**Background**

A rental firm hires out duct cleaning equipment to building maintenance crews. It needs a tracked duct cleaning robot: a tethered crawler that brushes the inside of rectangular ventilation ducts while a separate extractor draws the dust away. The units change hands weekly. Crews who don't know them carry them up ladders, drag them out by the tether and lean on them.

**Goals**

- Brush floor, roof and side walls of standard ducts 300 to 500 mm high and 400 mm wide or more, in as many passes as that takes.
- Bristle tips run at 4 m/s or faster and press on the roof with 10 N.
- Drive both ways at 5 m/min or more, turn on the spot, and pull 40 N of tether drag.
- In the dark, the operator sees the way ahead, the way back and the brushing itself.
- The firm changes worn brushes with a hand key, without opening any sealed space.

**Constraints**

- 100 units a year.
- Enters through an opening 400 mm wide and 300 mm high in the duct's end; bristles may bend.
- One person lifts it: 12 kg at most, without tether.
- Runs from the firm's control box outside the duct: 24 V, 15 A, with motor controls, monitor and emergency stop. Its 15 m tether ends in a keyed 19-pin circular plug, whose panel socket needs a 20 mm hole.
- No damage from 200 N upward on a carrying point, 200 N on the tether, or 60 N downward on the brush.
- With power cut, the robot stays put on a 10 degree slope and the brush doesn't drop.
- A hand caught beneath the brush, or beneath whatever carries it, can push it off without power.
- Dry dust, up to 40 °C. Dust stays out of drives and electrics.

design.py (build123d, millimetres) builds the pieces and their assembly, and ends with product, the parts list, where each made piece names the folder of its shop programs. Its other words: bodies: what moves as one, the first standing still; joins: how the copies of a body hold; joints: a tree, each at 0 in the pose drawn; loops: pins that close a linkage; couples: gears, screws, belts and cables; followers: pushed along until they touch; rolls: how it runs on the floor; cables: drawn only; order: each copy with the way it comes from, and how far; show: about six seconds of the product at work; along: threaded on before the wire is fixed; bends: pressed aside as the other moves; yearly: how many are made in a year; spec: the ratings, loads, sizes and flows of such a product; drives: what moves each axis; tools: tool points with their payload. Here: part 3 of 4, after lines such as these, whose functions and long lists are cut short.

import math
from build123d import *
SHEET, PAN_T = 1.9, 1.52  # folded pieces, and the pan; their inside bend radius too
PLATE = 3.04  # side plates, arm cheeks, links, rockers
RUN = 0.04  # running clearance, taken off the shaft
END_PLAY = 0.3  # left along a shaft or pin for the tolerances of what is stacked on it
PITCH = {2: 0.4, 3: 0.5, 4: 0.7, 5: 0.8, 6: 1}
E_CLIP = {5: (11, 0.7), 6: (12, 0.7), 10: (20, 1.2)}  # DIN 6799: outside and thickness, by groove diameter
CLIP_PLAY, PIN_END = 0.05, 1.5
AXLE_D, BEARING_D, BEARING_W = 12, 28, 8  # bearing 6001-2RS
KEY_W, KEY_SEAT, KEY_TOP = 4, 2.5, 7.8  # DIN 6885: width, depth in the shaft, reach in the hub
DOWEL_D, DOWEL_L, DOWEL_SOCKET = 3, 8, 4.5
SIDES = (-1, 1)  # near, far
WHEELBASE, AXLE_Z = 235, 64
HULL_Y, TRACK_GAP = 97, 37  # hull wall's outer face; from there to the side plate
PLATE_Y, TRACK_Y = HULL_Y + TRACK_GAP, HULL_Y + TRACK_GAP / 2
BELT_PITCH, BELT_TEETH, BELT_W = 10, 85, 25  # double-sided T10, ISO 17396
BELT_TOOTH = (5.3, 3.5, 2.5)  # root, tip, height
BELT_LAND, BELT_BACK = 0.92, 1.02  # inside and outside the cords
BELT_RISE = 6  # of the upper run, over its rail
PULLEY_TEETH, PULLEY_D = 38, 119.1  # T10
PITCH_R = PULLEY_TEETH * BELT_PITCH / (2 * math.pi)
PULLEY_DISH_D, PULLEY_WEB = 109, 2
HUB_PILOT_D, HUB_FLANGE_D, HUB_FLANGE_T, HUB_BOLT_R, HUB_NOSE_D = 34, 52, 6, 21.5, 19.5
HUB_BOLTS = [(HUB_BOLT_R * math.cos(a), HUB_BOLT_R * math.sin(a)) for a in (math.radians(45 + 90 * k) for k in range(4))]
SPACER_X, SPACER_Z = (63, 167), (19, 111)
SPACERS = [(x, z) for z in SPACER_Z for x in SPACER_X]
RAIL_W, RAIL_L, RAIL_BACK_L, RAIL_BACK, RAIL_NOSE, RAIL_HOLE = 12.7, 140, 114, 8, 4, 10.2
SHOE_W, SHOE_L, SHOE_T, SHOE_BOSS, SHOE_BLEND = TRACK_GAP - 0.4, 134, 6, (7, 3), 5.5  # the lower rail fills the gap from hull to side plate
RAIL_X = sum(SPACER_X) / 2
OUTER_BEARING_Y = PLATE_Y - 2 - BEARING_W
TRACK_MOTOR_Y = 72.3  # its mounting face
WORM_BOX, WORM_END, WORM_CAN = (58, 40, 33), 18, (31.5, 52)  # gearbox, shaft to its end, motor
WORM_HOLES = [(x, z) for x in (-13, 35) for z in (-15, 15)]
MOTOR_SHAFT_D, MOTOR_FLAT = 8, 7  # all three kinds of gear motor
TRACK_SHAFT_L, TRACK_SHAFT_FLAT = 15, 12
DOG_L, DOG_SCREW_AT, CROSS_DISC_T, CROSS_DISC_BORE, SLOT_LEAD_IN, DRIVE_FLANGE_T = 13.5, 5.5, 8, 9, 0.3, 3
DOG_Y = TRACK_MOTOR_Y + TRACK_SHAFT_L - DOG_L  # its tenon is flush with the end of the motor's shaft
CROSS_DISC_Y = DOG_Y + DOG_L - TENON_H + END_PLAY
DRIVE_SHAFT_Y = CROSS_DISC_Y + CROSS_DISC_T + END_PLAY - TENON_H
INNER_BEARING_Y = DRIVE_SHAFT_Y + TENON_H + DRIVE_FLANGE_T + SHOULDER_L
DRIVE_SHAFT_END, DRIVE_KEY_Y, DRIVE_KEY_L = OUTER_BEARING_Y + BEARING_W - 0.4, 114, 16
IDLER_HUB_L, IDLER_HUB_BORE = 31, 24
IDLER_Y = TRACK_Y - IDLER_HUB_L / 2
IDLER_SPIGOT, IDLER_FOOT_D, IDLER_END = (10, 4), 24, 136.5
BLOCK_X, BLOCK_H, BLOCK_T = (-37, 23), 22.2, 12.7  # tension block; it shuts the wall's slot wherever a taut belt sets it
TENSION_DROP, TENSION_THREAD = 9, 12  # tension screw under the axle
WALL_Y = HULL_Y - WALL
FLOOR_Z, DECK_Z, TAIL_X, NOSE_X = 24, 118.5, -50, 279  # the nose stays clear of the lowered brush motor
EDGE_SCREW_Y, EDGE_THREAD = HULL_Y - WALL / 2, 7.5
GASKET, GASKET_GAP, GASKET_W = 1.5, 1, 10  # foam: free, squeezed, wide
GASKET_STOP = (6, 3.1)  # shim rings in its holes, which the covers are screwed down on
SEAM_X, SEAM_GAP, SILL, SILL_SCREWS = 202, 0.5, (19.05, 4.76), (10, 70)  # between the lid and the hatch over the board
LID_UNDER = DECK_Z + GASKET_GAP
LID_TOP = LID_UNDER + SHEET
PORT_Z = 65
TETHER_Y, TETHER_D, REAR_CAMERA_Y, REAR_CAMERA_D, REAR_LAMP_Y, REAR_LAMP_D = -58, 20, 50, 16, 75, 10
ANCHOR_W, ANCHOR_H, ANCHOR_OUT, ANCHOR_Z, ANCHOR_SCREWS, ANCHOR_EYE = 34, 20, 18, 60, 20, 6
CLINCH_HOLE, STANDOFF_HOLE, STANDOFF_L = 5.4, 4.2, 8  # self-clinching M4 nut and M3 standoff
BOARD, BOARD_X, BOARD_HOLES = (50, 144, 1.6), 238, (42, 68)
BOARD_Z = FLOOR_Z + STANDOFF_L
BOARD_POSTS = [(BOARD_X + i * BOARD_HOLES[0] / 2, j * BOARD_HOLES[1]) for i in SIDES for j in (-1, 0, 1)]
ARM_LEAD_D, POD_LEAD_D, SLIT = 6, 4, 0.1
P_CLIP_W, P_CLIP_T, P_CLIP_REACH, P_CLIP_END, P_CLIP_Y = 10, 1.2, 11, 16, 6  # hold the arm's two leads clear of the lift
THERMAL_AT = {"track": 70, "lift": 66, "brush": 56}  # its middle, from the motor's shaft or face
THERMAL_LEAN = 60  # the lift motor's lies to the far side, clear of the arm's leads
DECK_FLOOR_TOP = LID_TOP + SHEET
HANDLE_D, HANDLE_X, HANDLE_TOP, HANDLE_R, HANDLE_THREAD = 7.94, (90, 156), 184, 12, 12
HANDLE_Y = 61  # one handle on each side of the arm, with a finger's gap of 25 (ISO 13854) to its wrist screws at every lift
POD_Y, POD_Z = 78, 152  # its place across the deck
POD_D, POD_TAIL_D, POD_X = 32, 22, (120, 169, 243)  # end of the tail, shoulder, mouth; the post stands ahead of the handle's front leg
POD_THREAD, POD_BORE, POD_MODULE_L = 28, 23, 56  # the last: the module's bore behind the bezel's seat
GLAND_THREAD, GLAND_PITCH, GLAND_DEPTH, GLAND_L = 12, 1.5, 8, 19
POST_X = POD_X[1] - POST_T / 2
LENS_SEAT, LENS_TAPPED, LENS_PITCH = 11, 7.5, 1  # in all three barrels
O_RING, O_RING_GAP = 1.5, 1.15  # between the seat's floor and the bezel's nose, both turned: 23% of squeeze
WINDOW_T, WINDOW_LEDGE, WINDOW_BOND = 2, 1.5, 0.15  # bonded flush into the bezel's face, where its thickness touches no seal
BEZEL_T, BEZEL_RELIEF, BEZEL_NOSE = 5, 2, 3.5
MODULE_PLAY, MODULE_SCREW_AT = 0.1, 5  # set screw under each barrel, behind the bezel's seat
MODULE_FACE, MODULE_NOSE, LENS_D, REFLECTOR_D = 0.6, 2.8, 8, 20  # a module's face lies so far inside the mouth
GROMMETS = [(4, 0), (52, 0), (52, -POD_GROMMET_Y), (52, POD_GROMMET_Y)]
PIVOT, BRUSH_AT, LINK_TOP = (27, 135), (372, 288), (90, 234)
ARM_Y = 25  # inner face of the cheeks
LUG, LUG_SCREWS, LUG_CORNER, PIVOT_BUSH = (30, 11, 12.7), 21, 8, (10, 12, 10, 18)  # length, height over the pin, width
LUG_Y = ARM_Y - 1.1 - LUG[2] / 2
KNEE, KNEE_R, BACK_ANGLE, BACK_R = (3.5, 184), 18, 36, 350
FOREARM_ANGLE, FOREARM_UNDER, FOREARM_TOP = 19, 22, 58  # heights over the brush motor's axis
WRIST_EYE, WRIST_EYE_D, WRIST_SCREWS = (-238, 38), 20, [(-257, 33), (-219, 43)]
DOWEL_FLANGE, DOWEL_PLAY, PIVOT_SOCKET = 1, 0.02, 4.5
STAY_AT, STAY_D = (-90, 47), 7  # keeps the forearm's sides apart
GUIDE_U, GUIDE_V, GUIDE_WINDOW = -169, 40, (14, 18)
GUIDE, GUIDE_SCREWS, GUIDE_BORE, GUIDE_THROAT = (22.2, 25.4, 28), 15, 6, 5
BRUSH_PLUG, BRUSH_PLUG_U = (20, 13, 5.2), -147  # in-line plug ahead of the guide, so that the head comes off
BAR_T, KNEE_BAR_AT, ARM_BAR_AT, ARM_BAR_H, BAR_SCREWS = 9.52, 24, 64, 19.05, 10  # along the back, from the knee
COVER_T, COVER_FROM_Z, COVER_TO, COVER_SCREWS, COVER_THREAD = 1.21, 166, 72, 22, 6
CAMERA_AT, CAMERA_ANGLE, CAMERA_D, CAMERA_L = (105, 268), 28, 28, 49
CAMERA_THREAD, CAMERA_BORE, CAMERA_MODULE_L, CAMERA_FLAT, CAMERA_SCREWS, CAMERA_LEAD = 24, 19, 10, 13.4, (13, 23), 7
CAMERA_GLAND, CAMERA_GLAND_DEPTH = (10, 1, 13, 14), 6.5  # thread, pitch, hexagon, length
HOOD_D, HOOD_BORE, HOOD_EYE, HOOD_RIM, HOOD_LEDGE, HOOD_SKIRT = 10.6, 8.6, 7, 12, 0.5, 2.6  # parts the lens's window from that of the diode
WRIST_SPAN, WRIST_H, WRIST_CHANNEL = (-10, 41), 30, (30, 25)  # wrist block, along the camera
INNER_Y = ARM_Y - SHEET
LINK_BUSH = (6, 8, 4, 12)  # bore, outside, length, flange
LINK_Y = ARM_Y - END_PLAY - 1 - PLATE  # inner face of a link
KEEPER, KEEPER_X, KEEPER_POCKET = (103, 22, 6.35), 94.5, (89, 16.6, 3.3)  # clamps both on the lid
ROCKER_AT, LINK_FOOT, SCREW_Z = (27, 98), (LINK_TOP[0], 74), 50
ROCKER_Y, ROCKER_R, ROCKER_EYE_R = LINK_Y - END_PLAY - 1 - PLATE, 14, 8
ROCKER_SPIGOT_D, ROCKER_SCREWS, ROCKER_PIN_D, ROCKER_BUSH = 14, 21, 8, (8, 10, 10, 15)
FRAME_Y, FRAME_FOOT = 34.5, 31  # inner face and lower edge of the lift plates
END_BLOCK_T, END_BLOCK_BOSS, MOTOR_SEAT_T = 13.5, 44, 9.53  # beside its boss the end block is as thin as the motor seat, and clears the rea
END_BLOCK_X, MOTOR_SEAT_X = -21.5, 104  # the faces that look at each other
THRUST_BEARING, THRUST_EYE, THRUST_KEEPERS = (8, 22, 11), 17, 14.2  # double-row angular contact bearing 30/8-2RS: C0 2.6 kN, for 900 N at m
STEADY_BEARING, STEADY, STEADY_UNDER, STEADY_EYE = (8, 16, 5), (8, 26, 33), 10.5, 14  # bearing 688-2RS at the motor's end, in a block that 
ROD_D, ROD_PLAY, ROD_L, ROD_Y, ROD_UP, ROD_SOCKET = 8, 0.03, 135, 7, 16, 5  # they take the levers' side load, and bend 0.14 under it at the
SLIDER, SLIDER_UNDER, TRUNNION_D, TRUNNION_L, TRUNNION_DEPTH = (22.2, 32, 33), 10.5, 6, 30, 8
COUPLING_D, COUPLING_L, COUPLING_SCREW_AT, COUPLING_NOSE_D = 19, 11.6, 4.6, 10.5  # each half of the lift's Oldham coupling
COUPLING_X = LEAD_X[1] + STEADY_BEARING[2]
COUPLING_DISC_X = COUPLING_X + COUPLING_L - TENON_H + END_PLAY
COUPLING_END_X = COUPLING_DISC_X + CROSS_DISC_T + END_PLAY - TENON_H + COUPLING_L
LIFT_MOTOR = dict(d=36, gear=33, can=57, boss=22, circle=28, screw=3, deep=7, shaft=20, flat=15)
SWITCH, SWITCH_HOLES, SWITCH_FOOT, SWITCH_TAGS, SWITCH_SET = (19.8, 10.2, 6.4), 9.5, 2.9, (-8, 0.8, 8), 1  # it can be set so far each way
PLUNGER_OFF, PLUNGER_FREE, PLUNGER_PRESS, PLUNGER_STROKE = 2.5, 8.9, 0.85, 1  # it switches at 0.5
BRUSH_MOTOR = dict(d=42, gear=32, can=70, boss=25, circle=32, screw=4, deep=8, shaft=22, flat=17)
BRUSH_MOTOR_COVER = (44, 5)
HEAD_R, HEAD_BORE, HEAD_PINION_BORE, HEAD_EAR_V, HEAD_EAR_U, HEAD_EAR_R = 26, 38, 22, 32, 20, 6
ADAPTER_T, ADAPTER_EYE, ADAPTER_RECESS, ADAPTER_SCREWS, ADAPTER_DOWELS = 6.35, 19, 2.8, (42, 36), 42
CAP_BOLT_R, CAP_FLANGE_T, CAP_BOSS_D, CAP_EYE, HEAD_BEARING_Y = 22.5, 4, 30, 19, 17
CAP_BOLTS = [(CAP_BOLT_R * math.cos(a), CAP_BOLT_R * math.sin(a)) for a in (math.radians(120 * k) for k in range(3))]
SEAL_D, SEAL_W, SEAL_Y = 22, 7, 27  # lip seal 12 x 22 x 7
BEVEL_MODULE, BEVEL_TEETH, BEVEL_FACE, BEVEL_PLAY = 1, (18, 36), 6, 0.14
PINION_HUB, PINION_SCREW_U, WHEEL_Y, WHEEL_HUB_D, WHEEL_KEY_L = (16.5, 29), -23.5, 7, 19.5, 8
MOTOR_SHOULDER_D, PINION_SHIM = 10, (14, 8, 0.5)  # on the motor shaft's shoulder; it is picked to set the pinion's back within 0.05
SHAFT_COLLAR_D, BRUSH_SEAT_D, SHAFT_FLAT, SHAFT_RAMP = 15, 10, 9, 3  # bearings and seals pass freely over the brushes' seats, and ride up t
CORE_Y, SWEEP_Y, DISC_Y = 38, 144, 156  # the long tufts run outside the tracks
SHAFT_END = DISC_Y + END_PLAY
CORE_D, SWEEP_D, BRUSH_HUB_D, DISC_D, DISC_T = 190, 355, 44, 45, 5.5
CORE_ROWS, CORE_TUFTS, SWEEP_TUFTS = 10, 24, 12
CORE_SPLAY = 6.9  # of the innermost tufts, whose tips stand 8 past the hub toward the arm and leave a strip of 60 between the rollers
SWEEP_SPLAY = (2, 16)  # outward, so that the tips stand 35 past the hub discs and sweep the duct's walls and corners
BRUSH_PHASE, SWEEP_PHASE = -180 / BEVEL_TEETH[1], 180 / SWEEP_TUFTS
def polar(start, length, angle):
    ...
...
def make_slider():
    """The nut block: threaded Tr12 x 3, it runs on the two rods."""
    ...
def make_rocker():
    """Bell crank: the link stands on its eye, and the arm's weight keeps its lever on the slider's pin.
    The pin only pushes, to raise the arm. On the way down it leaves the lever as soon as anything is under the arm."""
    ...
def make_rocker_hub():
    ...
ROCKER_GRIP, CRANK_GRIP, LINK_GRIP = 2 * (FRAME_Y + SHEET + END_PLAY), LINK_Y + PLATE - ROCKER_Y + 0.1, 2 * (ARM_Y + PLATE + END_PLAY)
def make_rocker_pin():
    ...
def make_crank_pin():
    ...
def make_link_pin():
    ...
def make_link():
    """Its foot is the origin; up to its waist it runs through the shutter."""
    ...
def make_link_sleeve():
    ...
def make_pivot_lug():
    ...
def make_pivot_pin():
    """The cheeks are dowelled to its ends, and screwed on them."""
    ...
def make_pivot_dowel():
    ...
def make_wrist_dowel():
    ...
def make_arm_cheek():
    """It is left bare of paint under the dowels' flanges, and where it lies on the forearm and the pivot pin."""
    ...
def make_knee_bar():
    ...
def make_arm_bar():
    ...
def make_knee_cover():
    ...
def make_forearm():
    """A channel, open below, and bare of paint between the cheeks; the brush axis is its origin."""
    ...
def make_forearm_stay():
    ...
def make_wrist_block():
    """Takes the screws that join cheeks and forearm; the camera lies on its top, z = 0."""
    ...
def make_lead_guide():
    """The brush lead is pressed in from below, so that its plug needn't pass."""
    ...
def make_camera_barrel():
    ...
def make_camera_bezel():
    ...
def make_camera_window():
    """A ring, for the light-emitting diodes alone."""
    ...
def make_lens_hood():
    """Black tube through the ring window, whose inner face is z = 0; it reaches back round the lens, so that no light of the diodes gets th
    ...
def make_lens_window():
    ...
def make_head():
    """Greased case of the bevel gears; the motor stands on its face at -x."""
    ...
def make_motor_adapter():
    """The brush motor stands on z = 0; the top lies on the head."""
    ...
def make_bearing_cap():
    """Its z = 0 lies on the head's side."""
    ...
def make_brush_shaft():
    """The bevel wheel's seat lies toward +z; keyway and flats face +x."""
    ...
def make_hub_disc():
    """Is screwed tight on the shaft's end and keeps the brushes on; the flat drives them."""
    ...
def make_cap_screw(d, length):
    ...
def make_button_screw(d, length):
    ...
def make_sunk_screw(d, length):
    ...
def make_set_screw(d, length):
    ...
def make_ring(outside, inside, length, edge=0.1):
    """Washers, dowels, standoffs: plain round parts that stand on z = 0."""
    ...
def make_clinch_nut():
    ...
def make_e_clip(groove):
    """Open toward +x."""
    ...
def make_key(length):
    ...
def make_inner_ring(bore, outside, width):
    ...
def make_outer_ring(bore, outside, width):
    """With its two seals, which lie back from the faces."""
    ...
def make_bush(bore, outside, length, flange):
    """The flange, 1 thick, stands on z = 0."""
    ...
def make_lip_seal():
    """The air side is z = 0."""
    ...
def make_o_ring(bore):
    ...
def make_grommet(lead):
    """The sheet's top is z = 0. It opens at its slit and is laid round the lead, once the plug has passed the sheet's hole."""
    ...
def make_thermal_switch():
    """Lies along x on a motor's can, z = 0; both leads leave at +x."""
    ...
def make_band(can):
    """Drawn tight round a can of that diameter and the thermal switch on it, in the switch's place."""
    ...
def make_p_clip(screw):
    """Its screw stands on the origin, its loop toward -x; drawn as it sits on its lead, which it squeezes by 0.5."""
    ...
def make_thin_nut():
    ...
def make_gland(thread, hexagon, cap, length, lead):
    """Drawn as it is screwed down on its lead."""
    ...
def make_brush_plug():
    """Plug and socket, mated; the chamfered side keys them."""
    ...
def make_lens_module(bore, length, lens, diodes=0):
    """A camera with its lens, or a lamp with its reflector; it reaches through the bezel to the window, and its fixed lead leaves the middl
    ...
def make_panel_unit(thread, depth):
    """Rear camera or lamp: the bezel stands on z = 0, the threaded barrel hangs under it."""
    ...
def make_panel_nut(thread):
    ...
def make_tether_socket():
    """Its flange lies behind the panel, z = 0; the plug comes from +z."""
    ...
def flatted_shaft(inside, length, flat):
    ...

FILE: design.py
def make_track_motor():
    """Worm gearbox with its face on z = 0, and the motor toward +x."""
    (length, width, height), (can, can_l) = WORM_BOX, WORM_CAN
    with BuildPart() as motor:
        with BuildSketch():
            with Locations((length / 2 - WORM_END, 0)):
                RectangleRounded(length, width, 3)
        extrude(amount=-height)
        Cylinder(13 / 2, 1, align=STANDING)
        with Locations(at((length - WORM_END, 0, -height / 2), (1, 0, 0), (0, 1, 0))):
            Cylinder(can / 2, can_l, align=STANDING)
            Cylinder(0.2 * can, can_l + 2.4, align=STANDING)
            with Locations(*[(k * can / 3, 0, can_l) for k in SIDES]):
                Box(0.5, 2.8, 8, align=STANDING)  # terminals
        Hole(MOTOR_SHAFT_D / 2 + 0.05, height - 2)
        with Locations(*WORM_HOLES):
            Hole(4 / 2, 6)
    return motor.part


def make_track_motor_shaft():
    return flatted_shaft(WORM_BOX[2] - 2.2, TRACK_SHAFT_L, TRACK_SHAFT_FLAT)


def planetary_motor(d, gear, can, boss, circle, screw, deep, **_):
    """Gearbox face on z = 0, the motor under it."""
    with BuildPart(mode=Mode.PRIVATE) as motor:
        revolve(stepped([(d - 0.2, can), (d, gear), (boss, 2.5)], start=-can - gear, edge=0.4), Axis.Z)
        Hole(MOTOR_SHAFT_D / 2 + 0.05, deep)
        with PolarLocations(circle / 2, 4, 45):
            Hole(screw / 2, deep)
    return motor.part


def make_lift_motor():
    d, end = LIFT_MOTOR["d"], -LIFT_MOTOR["gear"] - LIFT_MOTOR["can"]
    with BuildPart() as motor:
        add(planetary_motor(**LIFT_MOTOR))
        with Locations((0, 0, end)):
            Cylinder(0.16 * d, 2, align=HANGING)
            with PolarLocations(d / 3, 2, 45):
                Box(0.5, 3.2, 6, align=HANGING)  # terminals
    return motor.part


def make_lift_motor_shaft():
    return flatted_shaft(LIFT_MOTOR["deep"] - 0.2, LIFT_MOTOR["shaft"], LIFT_MOTOR["flat"])


def make_brush_motor():
    with BuildPart() as motor:
        add(planetary_motor(**BRUSH_MOTOR))
        Cylinder(MOTOR_SHOULDER_D / 2 + 0.05, ADAPTER_T, align=STANDING, mode=Mode.SUBTRACT)
        with Locations((BRUSH_MOTOR["d"] / 2 + 2, 0, 5 - BRUSH_MOTOR["gear"] - BRUSH_MOTOR["can"])):
            Box(8, 14, 8)  # outlet of the two leads
    return motor.part

def make_brush_motor_cover():
    return make_ring(BRUSH_MOTOR_COVER[0], 0, BRUSH_MOTOR_COVER[1], 1)


def make_brush_motor_shaft():
    with BuildPart() as shaft:
        add(flatted_shaft(BRUSH_MOTOR["deep"] - 0.2, BRUSH_MOTOR["shaft"], BRUSH_MOTOR["flat"]))
        with Locations((0, 0, HEAD_R + ADAPTER_T - PINION_HUB[1] - PINION_SHIM[2])):
            Cylinder(MOTOR_SHOULDER_D / 2, 2.5, align=HANGING)
    return shaft.part


def bevel_gear(teeth, mate, front, hub, back, bore):
    """Straight bevel gear with its apex at the origin and a tooth toward +x; front and back are the faces' distances from the apex."""
    m, cone, pressure = BEVEL_MODULE, math.atan2(teeth, mate), math.radians(20)
    pitch, slant = m * teeth / 2, m * math.hypot(teeth, mate) / 2
    virtual, small = pitch / math.cos(cone), 1 - BEVEL_FACE / slant

    def point(height, scale=1.0):
        return scale * (pitch + height * math.cos(cone)), scale * (m * mate / 2 - height * math.sin(cone))

    def half_width(height):
        angle = math.acos(min(1, virtual * math.cos(pressure) / (virtual + height)))
        return (virtual + height) * ((math.pi * m / 2 - BEVEL_PLAY / 2) / (2 * virtual) + math.tan(pressure) - pressure - math.tan(angle) + angle)

    heights = [m * k for k in (-1.5, -0.6, -0.2, 0.2, 0.6, 0.95)]
    flanks = [(h, -half_width(h)) for h in heights] + [(h, half_width(h)) for h in heights[::-1]]
    tooth = Solid.make_loft([Wire.make_polygon([(point(h, k)[0], w * k, point(h, k)[1]) for h, w in flanks]) for k in (1, small)], True)
    toe, heel = point(-1.25 * m, small - 0.01), point(-1.25 * m, 1.01)
    with BuildPart(mode=Mode.PRIVATE) as gear:
        with BuildSketch(Plane.XZ):
            Polygon((bore / 2, front), (toe[0] - 0.8, front), toe, heel, (heel[0], heel[1] + 1.5), (hub / 2, heel[1] + 1.5), (hub / 2, back), (bore / 2, back), align=None)
        revolve(axis=Axis.Z)
        with PolarLocations(0, teeth):
            add(tooth)
    return gear.part


def make_bevel_pinion():
    with BuildPart() as pinion:
        add(bevel_gear(*BEVEL_TEETH, 12.6, *PINION_HUB, MOTOR_SHAFT_D))
        with Locations(at((0, 0, -PINION_SCREW_U), (1, 0, 0))):
            Cylinder(4 / 2, PINION_HUB[0], align=STANDING, mode=Mode.SUBTRACT)
    return pinion.part


def make_bevel_wheel():
    with BuildPart() as wheel:
        add(bevel_gear(*BEVEL_TEETH[::-1], WHEEL_Y, WHEEL_HUB_D, HEAD_BEARING_Y, AXLE_D))
        Box(KEY_TOP, KEY_W, HEAD_BEARING_Y, align=(Align.MIN, Align.CENTER, Align.MIN), mode=Mode.SUBTRACT)
    return wheel.part


def make_limit_switch():
    """Lies on z = 0 with the origin between its holes, the plunger toward +y."""
    length, height, thick = SWITCH
    with BuildPart() as case:
        with Locations((0, height / 2 - SWITCH_FOOT)):
            Box(*SWITCH, align=STANDING)
        with Locations(*[(x, -SWITCH_FOOT, thick / 2) for x in SWITCH_TAGS]):
            Box(0.5, 6.4, 3.2, align=(Align.CENTER, Align.MAX, Align.CENTER))  # terminals
        with Locations(*[(k * SWITCH_HOLES / 2, 0) for k in SIDES]):
            Hole(2.35 / 2)
        with Locations(at((-PLUNGER_OFF, height - SWITCH_FOOT, thick / 2), (0, 1, 0))):
            Hole(1.05, 2.2)
    return case.part


def make_limit_plunger():
    with BuildPart() as plunger:
        with Locations(at((-PLUNGER_OFF, PLUNGER_FREE, SWITCH[2] / 2), (0, 1, 0))):
            Cylinder(1, 2.8, align=HANGING)
        fillet(plunger.edges().group_by(Axis.Y)[-1], 0.4)
    return plunger.part


def belt_point(s, out):
    """The point s along the cords, clockwise from the back of the rear pulley, and out outside them."""
    r, top = PITCH_R, PITCH_R + BELT_RISE
    ends = [(RAIL_X + k * (RAIL_L / 2 + 2), top) for k in SIDES]
    leave = [heading(c, e) - k * math.degrees(math.acos(r / math.dist(c, e))) for c, e, k in zip(((0, 0), (WHEELBASE, 0)), ends, SIDES)]
    run = [polar((0, 0), r, leave[0]), *ends, polar((WHEELBASE, 0), r, leave[1])]
    first, last = math.radians(180 - leave[0]) * r, BELT_TEETH * BELT_PITCH / 2 - math.radians(leave[1]) * r
    if s <= first:
        return polar((0, 0), r + out, 180 - math.degrees(s / r))
    if s < last:
        spans = [math.dist(a, b) for a, b in zip(run, run[1:])]
        s = (s - first) * sum(spans) / (last - first)
        for a, b, span in zip(run, run[1:], spans):
            if s <= span:
                return polar(polar(a, s, heading(a, b)), out, heading(a, b) + 90)
            s -= span
    s -= BELT_TEETH * BELT_PITCH / 2
    if s <= math.pi * r / 2:
        return polar((WHEELBASE, 0), r + out, -math.degrees(s / r))
    s -= math.pi * r / 2
    return (WHEELBASE - s, -r - out) if s <= WHEELBASE else polar((0, 0), r + out, -90 - math.degrees((s - WHEELBASE) / r))


def make_track_belt():
    root, tip, height = BELT_TOOTH

    def toothed(land, way):
        shape = [(-root / 2, land), (-tip / 2, land + way * height), (tip / 2, land + way * height), (root / 2, land)]
        return [belt_point((k * BELT_PITCH + s) % (BELT_TEETH * BELT_PITCH), out) for k in range(BELT_TEETH) for s, out in shape][::-1]

    with BuildPart() as belt:
        with BuildSketch():
            Polygon(*toothed(BELT_BACK, 1), align=None)
            Polygon(*toothed(-BELT_LAND, -1), align=None, mode=Mode.SUBTRACT)
        extrude(amount=BELT_W / 2, both=True)
    return belt.part


def brush_bore():
    with BuildSketch(mode=Mode.PRIVATE) as bore:
        Circle(BRUSH_SEAT_D / 2 + 0.05)
        with Locations((SHAFT_FLAT - BRUSH_SEAT_D / 2 + 0.05, 0)):
            Rectangle(AXLE_D, AXLE_D, align=(Align.MIN, Align.CENTER), mode=Mode.SUBTRACT)
    return bore.sketch


def make_core_brush():
    """Close rows of short, stiff tufts in a cored plastic hub; they fan out toward the arm, z = 0."""
    length, root = SWEEP_Y - CORE_Y, BRUSH_HUB_D / 2 - 1
    row = length / CORE_ROWS
    with BuildPart() as brush:
        Cylinder(BRUSH_HUB_D / 2, length, align=STANDING)
        with Locations(*[Rot(0, 0, (k + (3 * r % CORE_ROWS) / CORE_ROWS) * 360 / CORE_TUFTS) * Location((root, 0, (r + 0.5) * row), (0, 90 + CORE_SPLAY * (1 - r / (CORE_ROWS - 1)), 0)) for r in range(CORE_ROWS) for k in range(CORE_TUFTS)]):
            Cone(2.2, row / 2 - 0.8, CORE_D / 2 - root, align=STANDING)
        extrude(brush_bore(), amount=length, mode=Mode.SUBTRACT)
    return brush.part


def make_sweep_brush():
    """A few long tufts that fan out from a disc hub, and splay toward +z."""
    length, root, bristle, (least, most) = DISC_Y - SWEEP_Y, BRUSH_HUB_D / 2 - 1, 1.2, SWEEP_SPLAY
    with BuildPart() as brush:
        Cylinder(BRUSH_HUB_D / 2, length, align=STANDING)
        for n, fan in enumerate((-4, 2.4, -0.8, 4, -2.4, 0.8)):
            z, splay = length * (1 + n // 3) / 3, least + n * (most - least) / 5
            with Locations(*[Rot(0, 0, SWEEP_PHASE + k * 360 / SWEEP_TUFTS + fan) * Location((root, 0, z), (0, -splay, 0)) for k in range(SWEEP_TUFTS)]):
                Box((SWEEP_D / 2 - root) / math.cos(math.radians(splay)), bristle, bristle, align=(Align.MIN, Align.CENTER, Align.CENTER))
        extrude(brush_bore(), amount=length, mode=Mode.SUBTRACT)
    return brush.part


# ---- Where the pieces stand ----
WORLD = Location()
PULLEYS = [outward(side, 0, TRACK_Y, AXLE_Z) for side in SIDES]
IDLERS = [outward(side, WHEELBASE, TRACK_Y, AXLE_Z) * Rot(0, 0, 180 / PULLEY_TEETH) for side in SIDES]
TRACK_MOTORS = [outward(side, 0, TRACK_MOTOR_Y, AXLE_Z) for side in SIDES]
DOGS, CROSS_DISCS, DRIVE_SHAFTS = [[outward(side, 0, y, AXLE_Z) for side in SIDES] for y in (DOG_Y, CROSS_DISC_Y, DRIVE_SHAFT_Y)]
FOREARM, WRIST = pitched(BRUSH_AT, FOREARM_ANGLE), pitched(WRIST_AT, CAMERA_ANGLE)
BRUSH_SHAFT = FOREARM * upright(0, 0, 0) * Rot(0, 0, BRUSH_PHASE)
BRUSH_ENDS = [BRUSH_SHAFT, BRUSH_SHAFT * FLIP]
ADAPTER = FOREARM * at((-HEAD_R - ADAPTER_T, 0, 0), (1, 0, 0), (0, 0, 1))
PINION = FOREARM * slanted((0, 0), 0, 180)
LIFT_SCREW = slanted((END_BLOCK_X, SCREW_Z), 0, 0)
MOTOR_SEAT = slanted((MOTOR_SEAT_X, SCREW_Z), 0, 180) * Rot(0, 0, 180)
LIFT_DRIVE = slanted((MOTOR_SEAT_X + MOTOR_SEAT_T, SCREW_Z), 0, 180)
COUPLINGS = [slanted((COUPLING_X, SCREW_Z), 0, 0), slanted((COUPLING_END_X, SCREW_Z), 0, 180) * Rot(0, 0, 90)]
SHUTTERS = [(LINK_FOOT[0], y) for _, y in LINK_SLOTS]
CANS = [WORM_CAN[0], WORM_CAN[0], LIFT_MOTOR["d"] - 0.2, BRUSH_MOTOR["d"] - 0.2]  # near track, far track, lift, brush
THERMALS = [*[Pos(THERMAL_AT["track"], side * (TRACK_MOTOR_Y - WORM_BOX[2] / 2), AXLE_Z + CANS[0] / 2) for side in SIDES],
            Location((MOTOR_SEAT_X + MOTOR_SEAT_T + THERMAL_AT["lift"], 0, SCREW_Z), (-THERMAL_LEAN, 0, 0)) * Pos(0, 0, CANS[2] / 2),
            ADAPTER * at((CANS[3] / 2, 0, -THERMAL_AT["brush"]), (1, 0, 0), (0, 0, -1))]
COVER_HOLES = [slanted(on_back(s, -COVER_T), k * COVER_SCREWS / 2, BACK_ANGLE + 90) for s in (KNEE_BAR_AT, ARM_BAR_AT) for k in SIDES]  # the last takes the camera lead's clip
PODS = [slanted((POD_X[0], POD_Z), side * POD_Y, 0) for side in SIDES]
POD_MOUTHS = [pod * Pos(0, 0, POD_X[2] - POD_X[0]) for pod in PODS]
CAMERA = slanted(CAMERA_AT, 0, CAMERA_ANGLE)
CAMERA_MOUTH = CAMERA * Pos(0, 0, CAMERA_L)
SWITCH_PLACES = [at((x, -FRAME_Y, z), (0, 1, 0), (0, 0, -way)) for x, z, way in SWITCHES]
DRIVE_BEARINGS = [outward(side, 0, y, AXLE_Z) for side in SIDES for y in (INNER_BEARING_Y, OUTER_BEARING_Y)]
IDLER_BEARINGS = [outward(side, WHEELBASE, y, AXLE_Z) for side in SIDES for y in (IDLER_Y, IDLER_Y + IDLER_HUB_L - BEARING_W)]
HEAD_BEARINGS = [FOREARM * outward(side, 0, HEAD_BEARING_Y, 0) for side in SIDES]
PORTS = [slanted((TAIL_X, PORT_Z), y, 180) for y in (TETHER_Y, REAR_CAMERA_Y, REAR_LAMP_Y)]
INSIDE, BEHIND = FLIP * Pos(0, 0, SHEET), FLIP * Pos(0, 0, PAN_T)  # from the outer face of a sheet, and of the pan, to the inner one
ANCHOR_HOLES = [slanted((TAIL_X, ANCHOR_Z + ANCHOR_H - 7), k * ANCHOR_SCREWS / 2, 180) for k in SIDES]
REAR_CAMERA_L, REAR_LAMP_L = 20, 16


def under(z):
    return Pos(0, 0, -z)


def over(z):
    return Pos(0, 0, z)


def radial(r, z):
    """A place at the radius r, on the side of the flats and keys, its z pointing away from the axis."""
    return at((r, 0, z), (1, 0, 0), (0, 0, 1))


def clipped(grip, groove):
    return under(grip + E_CLIP[groove][1] + CLIP_PLAY / 2)


if __name__ == "__main__":
    button = {(d, length): make_button_screw(d, length) for d, length in ((3, 6), (3, 8), (3, 10), (4, 8), (4, 10), (4, 12), (4, 30), (5, 12), (5, 16), (5, 45), (6, 60))}
    cap = {(d, length): make_cap_screw(d, length) for d, length in ((2, 10), (3, 16), (4, 12), (5, 16))}
    set_screw, long_set_screw, dowel = make_set_screw(4, 5), make_set_screw(4, 6), make_ring(DOWEL_D, 0, DOWEL_L, 0.3)
    inner_ring, outer_ring = make_inner_ring(AXLE_D, BEARING_D, BEARING_W), make_outer_ring(AXLE_D, BEARING_D, BEARING_W)
    standoff, clinch_nut, gland, p_clip = make_ring(STANDOFF_HOLE, 3, STANDOFF_L), make_clinch_nut(), make_gland(GLAND_THREAD, 17, 18, GLAND_L, POD_LEAD_D), make_p_clip(4)
    arm_grommet, pod_grommet, gasket_stop, link_wiper = make_grommet(ARM_LEAD_D), make_grommet(POD_LEAD_D), make_ring(*GASKET_STOP, GASKET_GAP), make_link_wiper()
    large_washer, switch_washer = make_ring(12, 4.3, 1), make_ring(5, 2.2, 0.3, 0.02)
    side_plate, plate_spacer, upper_rail, lower_rail = make_side_plate(), make_plate_spacer(), make_upper_rail(), make_lower_rail()
    pulley_half, drive_hub, idler_hub, drive_shaft = make_pulley_half(), make_drive_hub(), make_idler_hub(), make_drive_shaft()
    bearing_housing, axle_cup, idler_axle, tension_block = make_bearing_housing(), make_axle_cup(), make_idler_axle(), make_tension_block()
    track_motor, track_motor_shaft, track_belt = make_track_motor(), make_track_motor_shaft(), make_track_belt()
    motor_dog, cross_disc, dog_screw, module_screw = make_motor_dog(), make_cross_disc(), make_set_screw(5, 8), make_set_screw(3, 3)
    drive_key, end_washer, idler_clip = make_key(DRIVE_KEY_L), make_ring(15, 5.3, 1), make_e_clip(10)
    pod_barrel, pod_bezel, pod_window, pod_post, pod_ring = make_pod_barrel(), make_pod_bezel(), make_pod_window(), make_pod_post(), make_o_ring(POD_BORE)
    handle, pivot_lug, pivot_bush, rocker_bush, link_bush = make_handle(), make_pivot_lug(), make_bush(*PIVOT_BUSH), make_bush(*ROCKER_BUSH), make_bush(*LINK_BUSH)
    guide_rod, trunnion, rocker, link = make_ring(ROD_D - ROD_PLAY, 0, ROD_L, 0.5), make_ring(TRUNNION_D, 0, TRUNNION_L, 0.6), make_rocker(), make_link()
    crank_pin, pin_clip, limit_switch, limit_plunger, thin_nut = make_crank_pin(), make_e_clip(5), make_limit_switch(), make_limit_plunger(), make_thin_nut()
    arm_cheek, bearing_cap, lip_seal, hub_disc = make_arm_cheek(), make_bearing_cap(), make_lip_seal(), make_hub_disc()
    core_brush, sweep_brush, motor_screw, disc_screw = make_core_brush(), make_sweep_brush(), make_sunk_screw(4, 12), make_sunk_screw(5, 16)
    rail_spacer, shutter, shutter_keeper, coupling = make_rail_spacer(), make_shutter(), make_shutter_keeper(), make_coupling()
    pivot_dowel, wrist_dowel, thermal_switch, track_band = make_pivot_dowel(), make_wrist_dowel(), make_thermal_switch(), make_band(CANS[0])
    assembly = Compound(children=[
        WORLD * make_hull_pan(),  # Hull pan-1
        upright(0, -WALL_Y, 0) * make_near_wall(),  # Near wall-1
        at((0, WALL_Y, 0), (0, 1, 0), (-1, 0, 0)) * make_far_wall(),  # Far wall-1
        *[slanted(p, side * EDGE_SCREW_Y, way) * over(PAN_T) * button[3, 8] for p, way in PAN_SCREWS for side in SIDES],  # Pan screw
        WORLD * make_lid_gasket(),  # Lid gasket-1
        WORLD * make_hatch_gasket(),  # Hatch gasket-1
        *[slanted(p, side * EDGE_SCREW_Y, way) * gasket_stop for p, way in ROOF_SCREWS for side in SIDES],  # Gasket stop
        WORLD * make_lid(),  # Lid-1
        WORLD * make_hatch(),  # Hatch-1
        Pos(SEAM_X, 0, DECK_Z) * make_sill(),  # Sill-1
        *[Pos(SEAM_X + x, y, DECK_Z) * gasket_stop for x, y in SILL_HOLES],  # Sill stop
        *[Pos(SEAM_X + x, y, LID_TOP) * button[3, 8] for x, y in SILL_HOLES],  # Sill screw
        *[slanted(p, side * EDGE_SCREW_Y, way) * over(GASKET_GAP + SHEET) * button[3, 8] for p, way in LID_SCREWS for side in SIDES],  # Lid screw
        *[Pos(x, y, LID_TOP) * arm_grommet for x, y in GROMMETS[:2]],  # Arm grommet
        *[Pos(x, y, LID_TOP) * pod_grommet for x, y in GROMMETS[2:]],  # Pod grommet
        Pos(TAIL_X, 0, ANCHOR_Z) * make_tether_anchor(),  # Tether anchor-1
        *[place * BEHIND * clinch_nut for place in ANCHOR_HOLES],  # Anchor nut
        *[place * over(SHEET) * button[4, 8] for place in ANCHOR_HOLES],  # Anchor screw
        PORTS[0] * under(PAN_T) * make_tether_socket(),  # Tether socket-1
        PORTS[0] * make_panel_nut(TETHER_D),  # Socket nut-1
        PORTS[1] * make_panel_unit(REAR_CAMERA_D, REAR_CAMERA_L),  # Rear camera-1
        PORTS[1] * BEHIND * make_panel_nut(REAR_CAMERA_D),  # Rear camera nut-1
        PORTS[2] * make_panel_unit(REAR_LAMP_D, REAR_LAMP_L),  # Rear lamp-1
        PORTS[2] * BEHIND * make_panel_nut(REAR_LAMP_D),  # Rear lamp nut-1
        *[Pos(x, y, FLOOR_Z) * standoff for x, y in BOARD_POSTS],  # Standoff
        Pos(BOARD_X, 0, BOARD_Z) * make_board(),  # Board-1
        *[Pos(x, y, BOARD_Z + BOARD[2]) * button[3, 6] for x, y in BOARD_POSTS],  # Board screw

        *[place * track_motor for place in TRACK_MOTORS],  # Track motor
        *[place * track_motor_shaft for place in TRACK_MOTORS],  # Track motor shaft
        *[place * thermal_switch for place in THERMALS[:2]],  # Track thermal switch
        *[place * track_band for place in THERMALS[:2]],  # Track motor band
        *[place * bearing_housing for place in TRACK_MOTORS],  # Bearing housing
        *[outward(side, x, HULL_Y, AXLE_Z + z) * button[4, 30] for side in SIDES for x, z in WORM_HOLES],  # Housing screw
        *[place * motor_dog for place in DOGS],  # Motor dog
        *[place * radial(MOTOR_FLAT - MOTOR_SHAFT_D / 2 + 8, DOG_SCREW_AT) * dog_screw for place in DOGS],  # Dog set screw
        *[place * cross_disc for place in CROSS_DISCS],  # Cross disc
        *[place * drive_shaft for place in DRIVE_SHAFTS],  # Drive shaft
        *[place * radial(AXLE_D / 2 - KEY_SEAT, DRIVE_KEY_Y - DRIVE_SHAFT_Y) * drive_key for place in DRIVE_SHAFTS],  # Drive key
        *[place * inner_ring for place in DRIVE_BEARINGS],  # Drive bearing inner ring
        *[place * outer_ring for place in DRIVE_BEARINGS],  # Drive bearing outer ring
        *[place * drive_hub for place in PULLEYS],  # Drive hub
        *[place * idler_hub for place in IDLERS],  # Idler hub
        *[place * turn * pulley_half for place in PULLEYS + IDLERS for turn in (WORLD, FLIP)],  # Pulley half
        *[place * Pos(x, y, -PULLEY_WEB) * FLIP * button[4, 10] for place in PULLEYS + IDLERS for x, y in HUB_BOLTS],  # Pulley screw
        *[place * Pos(HUB_BOLT_R, 0, -PULLEY_WEB) * dowel for place in PULLEYS + IDLERS],  # Pulley dowel
        *[place * over(BEARING_W) * end_washer for place in DRIVE_BEARINGS[1::2]],  # Shaft washer
        *[place * over(BEARING_W + 1) * button[5, 12] for place in DRIVE_BEARINGS[1::2]],  # Shaft screw
        *[outward(side, WHEELBASE, HULL_Y, AXLE_Z) * idler_axle for side in SIDES],  # Idler axle
        *[place * inner_ring for place in IDLER_BEARINGS],  # Idler bearing inner ring
        *[place * outer_ring for place in IDLER_BEARINGS],  # Idler bearing outer ring
        *[place * over(BEARING_W + END_PLAY + CLIP_PLAY / 2) * idler_clip for place in IDLER_BEARINGS[1::2]],  # Idler clip
        *[upright(WHEELBASE, side * (WALL_Y - BLOCK_T / 2), AXLE_Z) * tension_block for side in SIDES],  # Tension block
        *[outward(side, WHEELBASE, IDLER_END, AXLE_Z) * button[6, 60] for side in SIDES],  # Lock bolt
        *[slanted((NOSE_X, AXLE_Z - TENSION_DROP), side * (WALL_Y - BLOCK_T / 2), 0) * button[5, 45] for side in SIDES],  # Tension screw
        *[(outward(side, x, HULL_Y, SPACER_Z[1]) if x < RAIL_X else inward(side, x, PLATE_Y, SPACER_Z[1])) * plate_spacer for side in SIDES for x in SPACER_X],  # Plate spacer
        *[outward(side, x, HULL_Y, SPACER_Z[0]) * rail_spacer for side in SIDES for x in SPACER_X],  # Rail spacer
        *[inward(side, x, WALL_Y, z) * cap[5, 16] for side in SIDES for x, z in SPACERS],  # Spacer screw
        *[upright(RAIL_X, side * TRACK_Y + RAIL_W / 2, SPACER_Z[1]) * upper_rail for side in SIDES],  # Upper rail
        *[upright(RAIL_X, side * TRACK_Y - SHOE_W / 2, SPACER_Z[0]) * FLIP * lower_rail for side in SIDES],  # Lower rail
        *[upright(0, side * TRACK_Y, AXLE_Z) * track_belt for side in SIDES],  # Track belt
        *[upright(0, y, AXLE_Z) * side_plate for y in (-PLATE_Y, PLATE_Y + PLATE)],  # Side plate
        *[outward(side, 0, PLATE_Y, AXLE_Z) * axle_cup for side in SIDES],  # Axle cup
        *[outward(side, x, PLATE_Y + PLATE, z) * button[5, 12] for side in SIDES for x, z in SPACERS],  # Plate screw

        WORLD * make_deck_housing(),  # Deck housing-1
        *[Pos(x, side * EDGE_SCREW_Y, DECK_FLOOR_TOP) * button[3, 10] for (x, _), _ in DECK_SCREWS for side in SIDES],  # Deck screw
        *[Pos(x, y, LID_TOP) * link_wiper for x, y in SHUTTERS],  # Link wiper
        *[Pos(x, y, SHUTTER_Z) * shutter for x, y in SHUTTERS],  # Shutter
        *[Location((KEEPER_X, y, LID_TOP), (0, 0, turn)) * shutter_keeper for (_, y), turn in zip(SHUTTERS, (180, 0))],  # Shutter keeper
        *[Pos(x, y, LID_UNDER) * INSIDE * button[3, 10] for x, y in KEEPER_HOLES],  # Shutter screw
        *[Pos(HANDLE_X[0], side * HANDLE_Y, DECK_FLOOR_TOP) * handle for side in SIDES],  # Handle
        *[Pos(x, y, LID_UNDER) * FLIP * button[4, 12] for x, y in HANDLE_HOLES],  # Handle screw
        *[slanted((POST_X, POD_Z), side * POD_Y, 0) * pod_post for side in SIDES],  # Pod post
        *[Pos(x, y, LID_UNDER) * FLIP * button[4, 12] for x, y in POST_HOLES],  # Post screw
        *[Pos(POST_X, side * POD_Y, POD_Z + (POD_TAIL_D - RUN) / 2 + 5) * set_screw for side in SIDES],  # Pod set screw
        *[place * pod_barrel for place in PODS],  # Pod barrel
        *[place * FLIP * gland for place in PODS],  # Pod gland
        POD_MOUTHS[0] * under(LENS_SEAT + POD_MODULE_L) * make_lens_module(POD_BORE, POD_MODULE_L, LENS_D),  # Driving camera-1
        POD_MOUTHS[1] * under(LENS_SEAT + POD_MODULE_L) * make_lens_module(POD_BORE, POD_MODULE_L, REFLECTOR_D),  # Head lamp-1
        *[place * module_screw_place(0, bore / 2 - MODULE_PLAY + 3) * module_screw for place, bore in zip([*POD_MOUTHS, CAMERA_MOUTH], (POD_BORE, POD_BORE, CAMERA_BORE))],  # Module set screw
        *[place * under(LENS_SEAT - O_RING_GAP / 2) * pod_ring for place in POD_MOUTHS],  # Pod O-ring

        *[place * over(BEZEL_T - WINDOW_T) * pod_window for place in POD_MOUTHS],  # Pod window
        *[place * pod_bezel for place in POD_MOUTHS],  # Pod bezel

        WORLD * make_near_lift_plate(),  # Near lift plate-1
        WORLD * make_far_lift_plate(),  # Far lift plate-1
        *[Pos(x, y, LID_UNDER) * INSIDE * clinch_nut for x, y in HANGER_HOLES],  # Hanger nut
        *[Pos(x, y, DECK_FLOOR_TOP) * button[4, 10] for x, y in HANGER_HOLES],  # Hanger screw
        *[outward(side, x, FRAME_Y + SHEET, z) * button[4, 10] for side in SIDES for x, z in FRAME_SCREWS],  # Frame screw
        LIFT_SCREW * make_end_block(),  # End block-1
        MOTOR_SEAT * make_motor_seat(),  # Motor seat-1
        LIFT_SCREW * under(THRUST_BEARING[2]) * make_inner_ring(*THRUST_BEARING),  # Thrust bearing inner ring-1
        LIFT_SCREW * under(THRUST_BEARING[2]) * make_outer_ring(*THRUST_BEARING),  # Thrust bearing outer ring-1
        *[LIFT_SCREW * Pos(side * THRUST_KEEPERS, 0) * large_washer for side in SIDES],  # Keeper washer
        *[LIFT_SCREW * Pos(side * THRUST_KEEPERS, 0, 1) * button[4, 8] for side in SIDES],  # Keeper screw
        *[MOTOR_SEAT * place * p_clip for place in CLIP_SCREWS],  # Lead clip
        *[MOTOR_SEAT * place * over(2 * P_CLIP_T) * button[4, 8] for place in CLIP_SCREWS],  # Clip screw
        LIFT_SCREW * make_lead_screw(),  # Lead screw-1
        LIFT_SCREW * under(THRUST_BEARING[2]) * FLIP * large_washer,  # Thrust washer-1
        LIFT_SCREW * under(THRUST_BEARING[2] + 1) * FLIP * button[4, 8],  # Thrust screw-1
        LIFT_SCREW * over(COUPLING_X - END_BLOCK_X) * make_steady(),  # Steady-1
        LIFT_SCREW * over(LEAD_TO) * make_inner_ring(*STEADY_BEARING),  # Steady bearing inner ring-1
        LIFT_SCREW * over(LEAD_TO) * make_outer_ring(*STEADY_BEARING),  # Steady bearing outer ring-1
        *[place * coupling for place in COUPLINGS],  # Coupling
        LIFT_SCREW * over(COUPLING_DISC_X - END_BLOCK_X) * make_coupling_disc(),  # Coupling disc-1
        *[place * radial(MOTOR_FLAT - MOTOR_SHAFT_D / 2 + 6, COUPLING_SCREW_AT) * long_set_screw for place in COUPLINGS],  # Coupling set screw
        LIFT_DRIVE * Rot(0, 0, 45) * make_lift_motor(),  # Lift motor-1
        LIFT_DRIVE * Rot(0, 0, 90) * make_lift_motor_shaft(),  # Lift motor shaft-1
        THERMALS[2] * thermal_switch,  # Lift thermal switch-1
        THERMALS[2] * make_band(CANS[2]),  # Lift motor band-1
        *[MOTOR_SEAT * place * cap[3, 16] for place in PolarLocations(LIFT_MOTOR["circle"] / 2, 4)],  # Lift motor screw
        *[LIFT_SCREW * Pos(side * ROD_Y, ROD_UP, 0.25 - ROD_SOCKET) * guide_rod for side in SIDES],  # Guide rod
        LIFT_SCREW * over(SLIDER_X - END_BLOCK_X) * make_slider(),  # Slider-1
        *[outward(side, SLIDER_X, SLIDER[1] / 2 - TRUNNION_DEPTH, SCREW_Z) * trunnion for side in SIDES],  # Trunnion
        *[place * limit_switch for place in SWITCH_PLACES],  # Limit switch
        *[place * limit_plunger for place in SWITCH_PLACES],  # Limit plunger
        *[inward(-1, x, FRAME_Y - SWITCH[2], z) * switch_washer for x, z in SWITCH_SCREWS],  # Switch washer
        *[outward(-1, x, FRAME_Y + SHEET, z) * cap[2, 10] for x, z in SWITCH_SCREWS],  # Switch screw
        *[inward(-1, x, FRAME_Y - SWITCH[2], z) * over(0.3) * thin_nut for x, z in SWITCH_SCREWS],  # Switch nut
        upright(ROCKER_AT[0], 0, ROCKER_AT[1]) * make_rocker_hub(),  # Rocker hub-1
        *[upright(ROCKER_AT[0], y, ROCKER_AT[1]) * rocker for y in (-ROCKER_Y, ROCKER_Y + PLATE)],  # Rocker
        *[outward(side, ROCKER_AT[0] + k * ROCKER_SCREWS / 2, ROCKER_Y + PLATE, ROCKER_AT[1]) * button[3, 10] for side in SIDES for k in SIDES],  # Rocker screw
        *[outward(side, ROCKER_AT[0], FRAME_Y - 1.1, ROCKER_AT[1]) * rocker_bush for side in SIDES],  # Rocker bush
        outward(-1, ROCKER_AT[0], FRAME_Y + SHEET, ROCKER_AT[1]) * make_rocker_pin(),  # Rocker pin-1
        outward(-1, ROCKER_AT[0], FRAME_Y + SHEET, ROCKER_AT[1]) * clipped(ROCKER_GRIP, 6) * make_e_clip(6),  # Rocker clip-1
        *[outward(side, LINK_FOOT[0], LINK_Y + PLATE, LINK_FOOT[1]) * crank_pin for side in SIDES],  # Crank pin
        *[outward(side, LINK_FOOT[0], LINK_Y + PLATE, LINK_FOOT[1]) * clipped(CRANK_GRIP, 5) * Rot(0, 0, 180) * pin_clip for side in SIDES],  # Crank clip
        *[upright(LINK_FOOT[0], y, LINK_FOOT[1]) * link for y in (-LINK_Y, LINK_Y + PLATE)],  # Link
        *[inward(side, LINK_FOOT[0], LINK_Y, LINK_FOOT[1]) * link_bush for side in SIDES],  # Foot bush
        *[outward(side, LINK_TOP[0], LINK_Y + PLATE, LINK_TOP[1]) * link_bush for side in SIDES],  # Top bush
        upright(LINK_TOP[0], 0, LINK_TOP[1]) * make_link_sleeve(),  # Link sleeve-1
        outward(1, LINK_TOP[0], ARM_Y + PLATE, LINK_TOP[1]) * make_link_pin(),  # Link pin-1
        outward(1, LINK_TOP[0], ARM_Y + PLATE, LINK_TOP[1]) * clipped(LINK_GRIP, 5) * pin_clip,  # Link clip-1

        *[at((PIVOT[0], side * LUG_Y, PIVOT[1]), (0, side, 0), (-side, 0, 0)) * pivot_lug for side in SIDES],  # Pivot lug
        *[Pos(x, y, LID_UNDER) * INSIDE * button[4, 12] for x, y in LUG_HOLES],  # Lug screw
        *[outward(side, PIVOT[0], LUG_Y + LUG[2] / 2, PIVOT[1]) * pivot_bush for side in SIDES],  # Pivot bush
        upright(PIVOT[0], 0, PIVOT[1]) * make_pivot_pin(),  # Pivot pin-1
        *[outward(side, PIVOT[0], ARM_Y + PLATE, PIVOT[1]) * pivot_dowel for side in SIDES],  # Pivot dowel
        *[outward(side, PIVOT[0], ARM_Y + PLATE + DOWEL_FLANGE, PIVOT[1]) * button[5, 16] for side in SIDES],  # Pivot screw
        *[upright(0, y, 0) * arm_cheek for y in (-ARM_Y, ARM_Y + PLATE)],  # Arm cheek
        pitched(on_back(KNEE_BAR_AT, 0), BACK_ANGLE) * make_knee_bar(),  # Knee bar-1
        pitched(on_back(ARM_BAR_AT, 0), BACK_ANGLE) * make_arm_bar(),  # Arm bar-1
        *[outward(side, x, ARM_Y + PLATE, z) * button[3, 10] for side in SIDES for x, z in BAR_HOLES],  # Bar screw
        WORLD * make_knee_cover(),  # Knee cover-1
        *[place * button[3, 6] for place in COVER_HOLES[:-1]],  # Cover screw
        COVER_HOLES[-1] * make_p_clip(3),  # Arm clip-1
        COVER_HOLES[-1] * over(2 * P_CLIP_T) * button[3, 8],  # Arm clip screw-1
        FOREARM * make_forearm(),  # Forearm-1
        WRIST * make_wrist_block(),  # Wrist block-1
        *[FOREARM * outward(side, u, ARM_Y + PLATE, v) * wrist_dowel for side in SIDES for u, v in WRIST_SCREWS],  # Wrist dowel
        *[FOREARM * outward(side, u, ARM_Y + PLATE + DOWEL_FLANGE, v) * button[4, 12] for side in SIDES for u, v in WRIST_SCREWS],  # Wrist screw
        FOREARM * upright(STAY_AT[0], 0, STAY_AT[1]) * make_forearm_stay(),  # Forearm stay-1
        *[FOREARM * outward(side, STAY_AT[0], ARM_Y, STAY_AT[1]) * button[3, 8] for side in SIDES],  # Stay screw
        FOREARM * Pos(GUIDE_U, 0, FOREARM_TOP - SHEET) * make_lead_guide(),  # Lead guide-1
        *[FOREARM * Pos(GUIDE_U, k * GUIDE_SCREWS / 2, FOREARM_TOP) * button[3, 8] for k in SIDES],  # Guide screw
        FOREARM * Pos(BRUSH_PLUG_U, 0, GUIDE_V) * make_brush_plug(),  # Brush plug-1
        CAMERA * make_camera_barrel(),  # Camera barrel-1
        CAMERA * FLIP * make_gland(CAMERA_GLAND[0], CAMERA_GLAND[2], CAMERA_GLAND[2] - 0.5, CAMERA_GLAND[3], ARM_LEAD_D),  # Camera gland-1
        *[WRIST * Pos(a, 0, WRIST_CHANNEL[1] - WRIST_H) * FLIP * button[3, 10] for a in CAMERA_SCREWS],  # Camera screw
        CAMERA_MOUTH * under(LENS_SEAT + CAMERA_MODULE_L) * make_lens_module(CAMERA_BORE, CAMERA_MODULE_L, LENS_D, diodes=8),  # Arm camera-1
        CAMERA_MOUTH * under(LENS_SEAT - O_RING_GAP / 2) * make_o_ring(CAMERA_BORE),  # Camera O-ring-1
        CAMERA_MOUTH * over(BEZEL_T - WINDOW_T) * make_camera_window(),  # Camera window-1
        CAMERA_MOUTH * over(BEZEL_T - WINDOW_T) * make_lens_hood(),  # Lens hood-1
        CAMERA_MOUTH * over(BEZEL_T - WINDOW_T + HOOD_LEDGE) * make_lens_window(),  # Lens window-1
        CAMERA_MOUTH * make_camera_bezel(),  # Camera bezel-1

        FOREARM * upright(0, 0, 0) * make_head(),  # Head-1
        *[FOREARM * outward(side, k * HEAD_EAR_U, ARM_Y, HEAD_EAR_V) * button[4, 10] for side in SIDES for k in SIDES],  # Head screw
        ADAPTER * make_motor_adapter(),  # Motor adapter-1
        *[ADAPTER * Pos(x, y) * FLIP * cap[4, 12] for x, y in ADAPTER_HOLES],  # Adapter screw
        *[ADAPTER * Pos(k * ADAPTER_DOWELS / 2, 0, ADAPTER_T - DOWEL_L / 2) * dowel for k in SIDES],  # Adapter dowel
        ADAPTER * make_brush_motor(),  # Brush motor-1
        ADAPTER * under(BRUSH_MOTOR["gear"] + BRUSH_MOTOR["can"] + BRUSH_MOTOR_COVER[1]) * make_brush_motor_cover(),  # Brush motor cover-1
        THERMALS[3] * thermal_switch,  # Brush thermal switch-1
        THERMALS[3] * make_band(CANS[3]),  # Brush motor band-1
        ADAPTER * Rot(0, 0, -90) * make_brush_motor_shaft(),  # Brush motor shaft-1
        *[ADAPTER * place * over(ADAPTER_T) * motor_screw for place in PolarLocations(BRUSH_MOTOR["circle"] / 2, 4, 45)],  # Brush motor screw
        PINION * over(PINION_HUB[1]) * make_ring(*PINION_SHIM, 0.02),  # Pinion shim-1
        PINION * make_bevel_pinion(),  # Bevel pinion-1
        PINION * radial(MOTOR_FLAT - MOTOR_SHAFT_D / 2 + 5, -PINION_SCREW_U) * set_screw,  # Pinion set screw-1
        BRUSH_SHAFT * make_bevel_wheel(),  # Bevel wheel-1
        BRUSH_SHAFT * make_brush_shaft(),  # Brush shaft-1
        BRUSH_SHAFT * radial(AXLE_D / 2 - KEY_SEAT, (WHEEL_Y + HEAD_BEARING_Y) / 2) * make_key(WHEEL_KEY_L),  # Wheel key-1
        *[FOREARM * outward(side, 0, INNER_Y, 0) * bearing_cap for side in SIDES],  # Bearing cap
        *[FOREARM * outward(side, u, INNER_Y + CAP_FLANGE_T, v) * button[3, 10] for side in SIDES for u, v in CAP_BOLTS],  # Cap screw
        *[place * inner_ring for place in HEAD_BEARINGS],  # Head bearing inner ring
        *[place * outer_ring for place in HEAD_BEARINGS],  # Head bearing outer ring
        *[FOREARM * inward(side, 0, SEAL_Y + SEAL_W, 0) * lip_seal for side in SIDES],  # Lip seal
        *[place * over(CORE_Y) * core_brush for place in BRUSH_ENDS],  # Core brush
        *[place * over(SWEEP_Y) * sweep_brush for place in BRUSH_ENDS],  # Sweep brush
        *[place * over(SHAFT_END) * hub_disc for place in BRUSH_ENDS],  # Hub disc
        *[place * over(SHAFT_END + DISC_T) * disc_screw for place in BRUSH_ENDS],  # Disc screw
    ])


# ---- The product ----
FORE, AFT, NEAR, FAR, UP, DOWN = [1, 0, 0], [-1, 0, 0], [0, -1, 0], [0, 1, 0], [0, 0, 1], [0, 0, -1]
NAMES, OUT, IN = {1: "near", 2: "far"}, {1: NEAR, 2: FAR}, {1: FAR, 2: NEAR}  # by a copy's number
YELLOW, SCREW_PAINT, PALE, SILVER, BLACK = "#e8ac16 paint", "#c0953a paint", "#d9dadc paint", "aluminium", "#1b1b1d anodised"
SHEET_ALLOY, BAR_ALLOY, FREE_STEEL = "aluminium 5052-H32", "aluminium 6061-T6", "free-cutting steel 11SMnPb30"
TRACK_MOTOR = "worm gear motor 24 V 20 rpm, 2.5 N m, 58 x 40, shaft 8 mm"
LIFT_GEAR_MOTOR = "planetary gear motor 36 x 90, 24 V, 300 rpm, 0.6 N m, 24 W"
BRUSH_GEAR_MOTOR = "planetary gear motor 42 mm, 24 V, 1000 rpm, 0.65 N m, 80 W, shouldered shaft"
MICROSWITCH = "pin plunger changeover microswitch 20 x 10, 5 A, solder tags"
THRUST_UNIT = "double-row angular contact ball bearing 30/8-2RS, 8 x 22 x 11"
THERMAL_UNIT, BAND_UNIT = "bimetal thermal switch KSD9700, opens at 80 C, 10 A, insulated metal case with two leads", "stainless steel cable tie 4.6 x 200, ball lock"
GROMMET = "split rubber grommet 16 x 12 for a 2 mm panel, with a skin for a lead of {}"


def way(angle):
    return [math.cos(math.radians(angle)), 0, math.sin(math.radians(angle))]


def xyz(point, y=0):
    return [point[0], y, point[1]]


def copies(name, *numbers):
    return [f"{name}-{n}" for n in numbers]


def batch(name, size, k=1):
    """The kth run of so many copies."""
    return copies(name, *range(size * (k - 1) + 1, size * k + 1))


def each(k, *names):
    return [f"{name}-{k}" for name in names]


def thread(male, d, pitch, start, end, x=0, y=0):
    return {"male": male, "d": d, "pitch": pitch, "from": [x, y, start], "to": [x, y, end]}


def made(name, material, finish, **more):
    return {name: {"folder": name.lower().replace(" ", "_"), "material": material, "finish": finish, **more}}


def standard(kind, *names, **more):
    return {name: {"bought": kind, **more} for name in names}


def unit(kind, name, material, finish, grams, **more):
    return standard(kind, name, material=material, finish=finish, grams=grams, **more)


def face_threads(motor):
    return [thread(False, motor["screw"], PITCH[motor["screw"]], 0, -motor["deep"], *polar((0, 0), motor["circle"] / 2, 45 + 90 * k)) for k in range(4)]


def bezel_thread(d):
    return [thread(True, d, LENS_PITCH, O_RING_GAP + BEZEL_NOSE - LENS_SEAT, -BEZEL_RELIEF)]


def bush(name, size, grams):
    return unit("flanged plain bush {} x {} x {}, flange {}, plastic".format(*size), name, "filled pa6 with solid lubricant", "dark grey plastic", grams)


def panel_nut(name, d, grams):
    return unit(f"thin panel nut M{d}x1, hexagon {d + 3}, 2.5 thick, brass", name, "brass", "nickel", grams, threads=[thread(False, d, 1, 0, 2.5)])


PIECES = {
    **made("Hull pan", SHEET_ALLOY, SILVER), **made("Near wall", BAR_ALLOY, SILVER), **made("Far wall", BAR_ALLOY, SILVER),
    **made("Lid", SHEET_ALLOY, SILVER), **made("Hatch", SHEET_ALLOY, SILVER), **made("Sill", BAR_ALLOY, SILVER), **made("Lid gasket", "foam", "black rubber"),
    **made("Hatch gasket", "foam", "black rubber"), **made("Tether anchor", "stainless steel 304", "stainless steel"),
    **made("Link wiper", "felt", "dark grey felt"), **made("Shutter", "PET", "black plastic"), **made("Shutter keeper", BAR_ALLOY, SILVER),
    **made("Board", "FR4", "green plastic"),
    **made("Side plate", SHEET_ALLOY, YELLOW), **made("Plate spacer", BAR_ALLOY, SILVER), **made("Rail spacer", BAR_ALLOY, SILVER),
    **made("Upper rail", "HDPE", "black plastic"), **made("Lower rail", "HDPE", "black plastic"),
    **made("Pulley half", BAR_ALLOY, "#d9dadc anodised"), **made("Drive hub", BAR_ALLOY, BLACK), **made("Idler hub", BAR_ALLOY, BLACK),
    **made("Motor dog", BAR_ALLOY, SILVER), **made("Cross disc", "acetal (POM)", "black plastic"),
    **made("Drive shaft", "steel C45", "blackened steel"), **made("Bearing housing", BAR_ALLOY, SILVER), **made("Axle cup", FREE_STEEL, "blackened steel"),
    **made("Idler axle", FREE_STEEL, "blackened steel"), **made("Tension block", BAR_ALLOY, SILVER),
    **made("Deck housing", SHEET_ALLOY, YELLOW), **made("Handle", "mild steel S235", PALE), **made("Pod post", BAR_ALLOY, SILVER),
    **made("Pod barrel", BAR_ALLOY, SILVER, threads=[thread(False, POD_THREAD, LENS_PITCH, POD_X[2] - POD_X[0], POD_X[2] - POD_X[0] - LENS_TAPPED)]),
    **made("Pod bezel", BAR_ALLOY, SILVER, threads=bezel_thread(POD_THREAD)), **made("Pod window", "acrylic", "clear"),
    **made("Near lift plate", SHEET_ALLOY, SILVER), **made("Far lift plate", SHEET_ALLOY, SILVER), **made("End block", BAR_ALLOY, SILVER), **made("Motor seat", BAR_ALLOY, SILVER),
    **made("Lead screw", "steel C45", "steel"),
    **made("Coupling", BAR_ALLOY, SILVER), **made("Coupling disc", "acetal (POM)", "black plastic"), **made("Steady", BAR_ALLOY, SILVER),
    **made("Slider", "phosphor bronze", "bronze"),
    **made("Rocker", "wear steel 450 HB", "blackened steel"), **made("Rocker hub", BAR_ALLOY, SILVER), **made("Rocker pin", "steel C45", "blackened steel"),
    **made("Crank pin", "steel C45", "blackened steel"), **made("Link", SHEET_ALLOY, PALE),
    **made("Link pin", "steel C45", "blackened steel"), **made("Link sleeve", "acetal (POM)", "black plastic"),
    **made("Pivot lug", BAR_ALLOY, SILVER), **made("Pivot pin", "stainless steel 303", "stainless steel"),
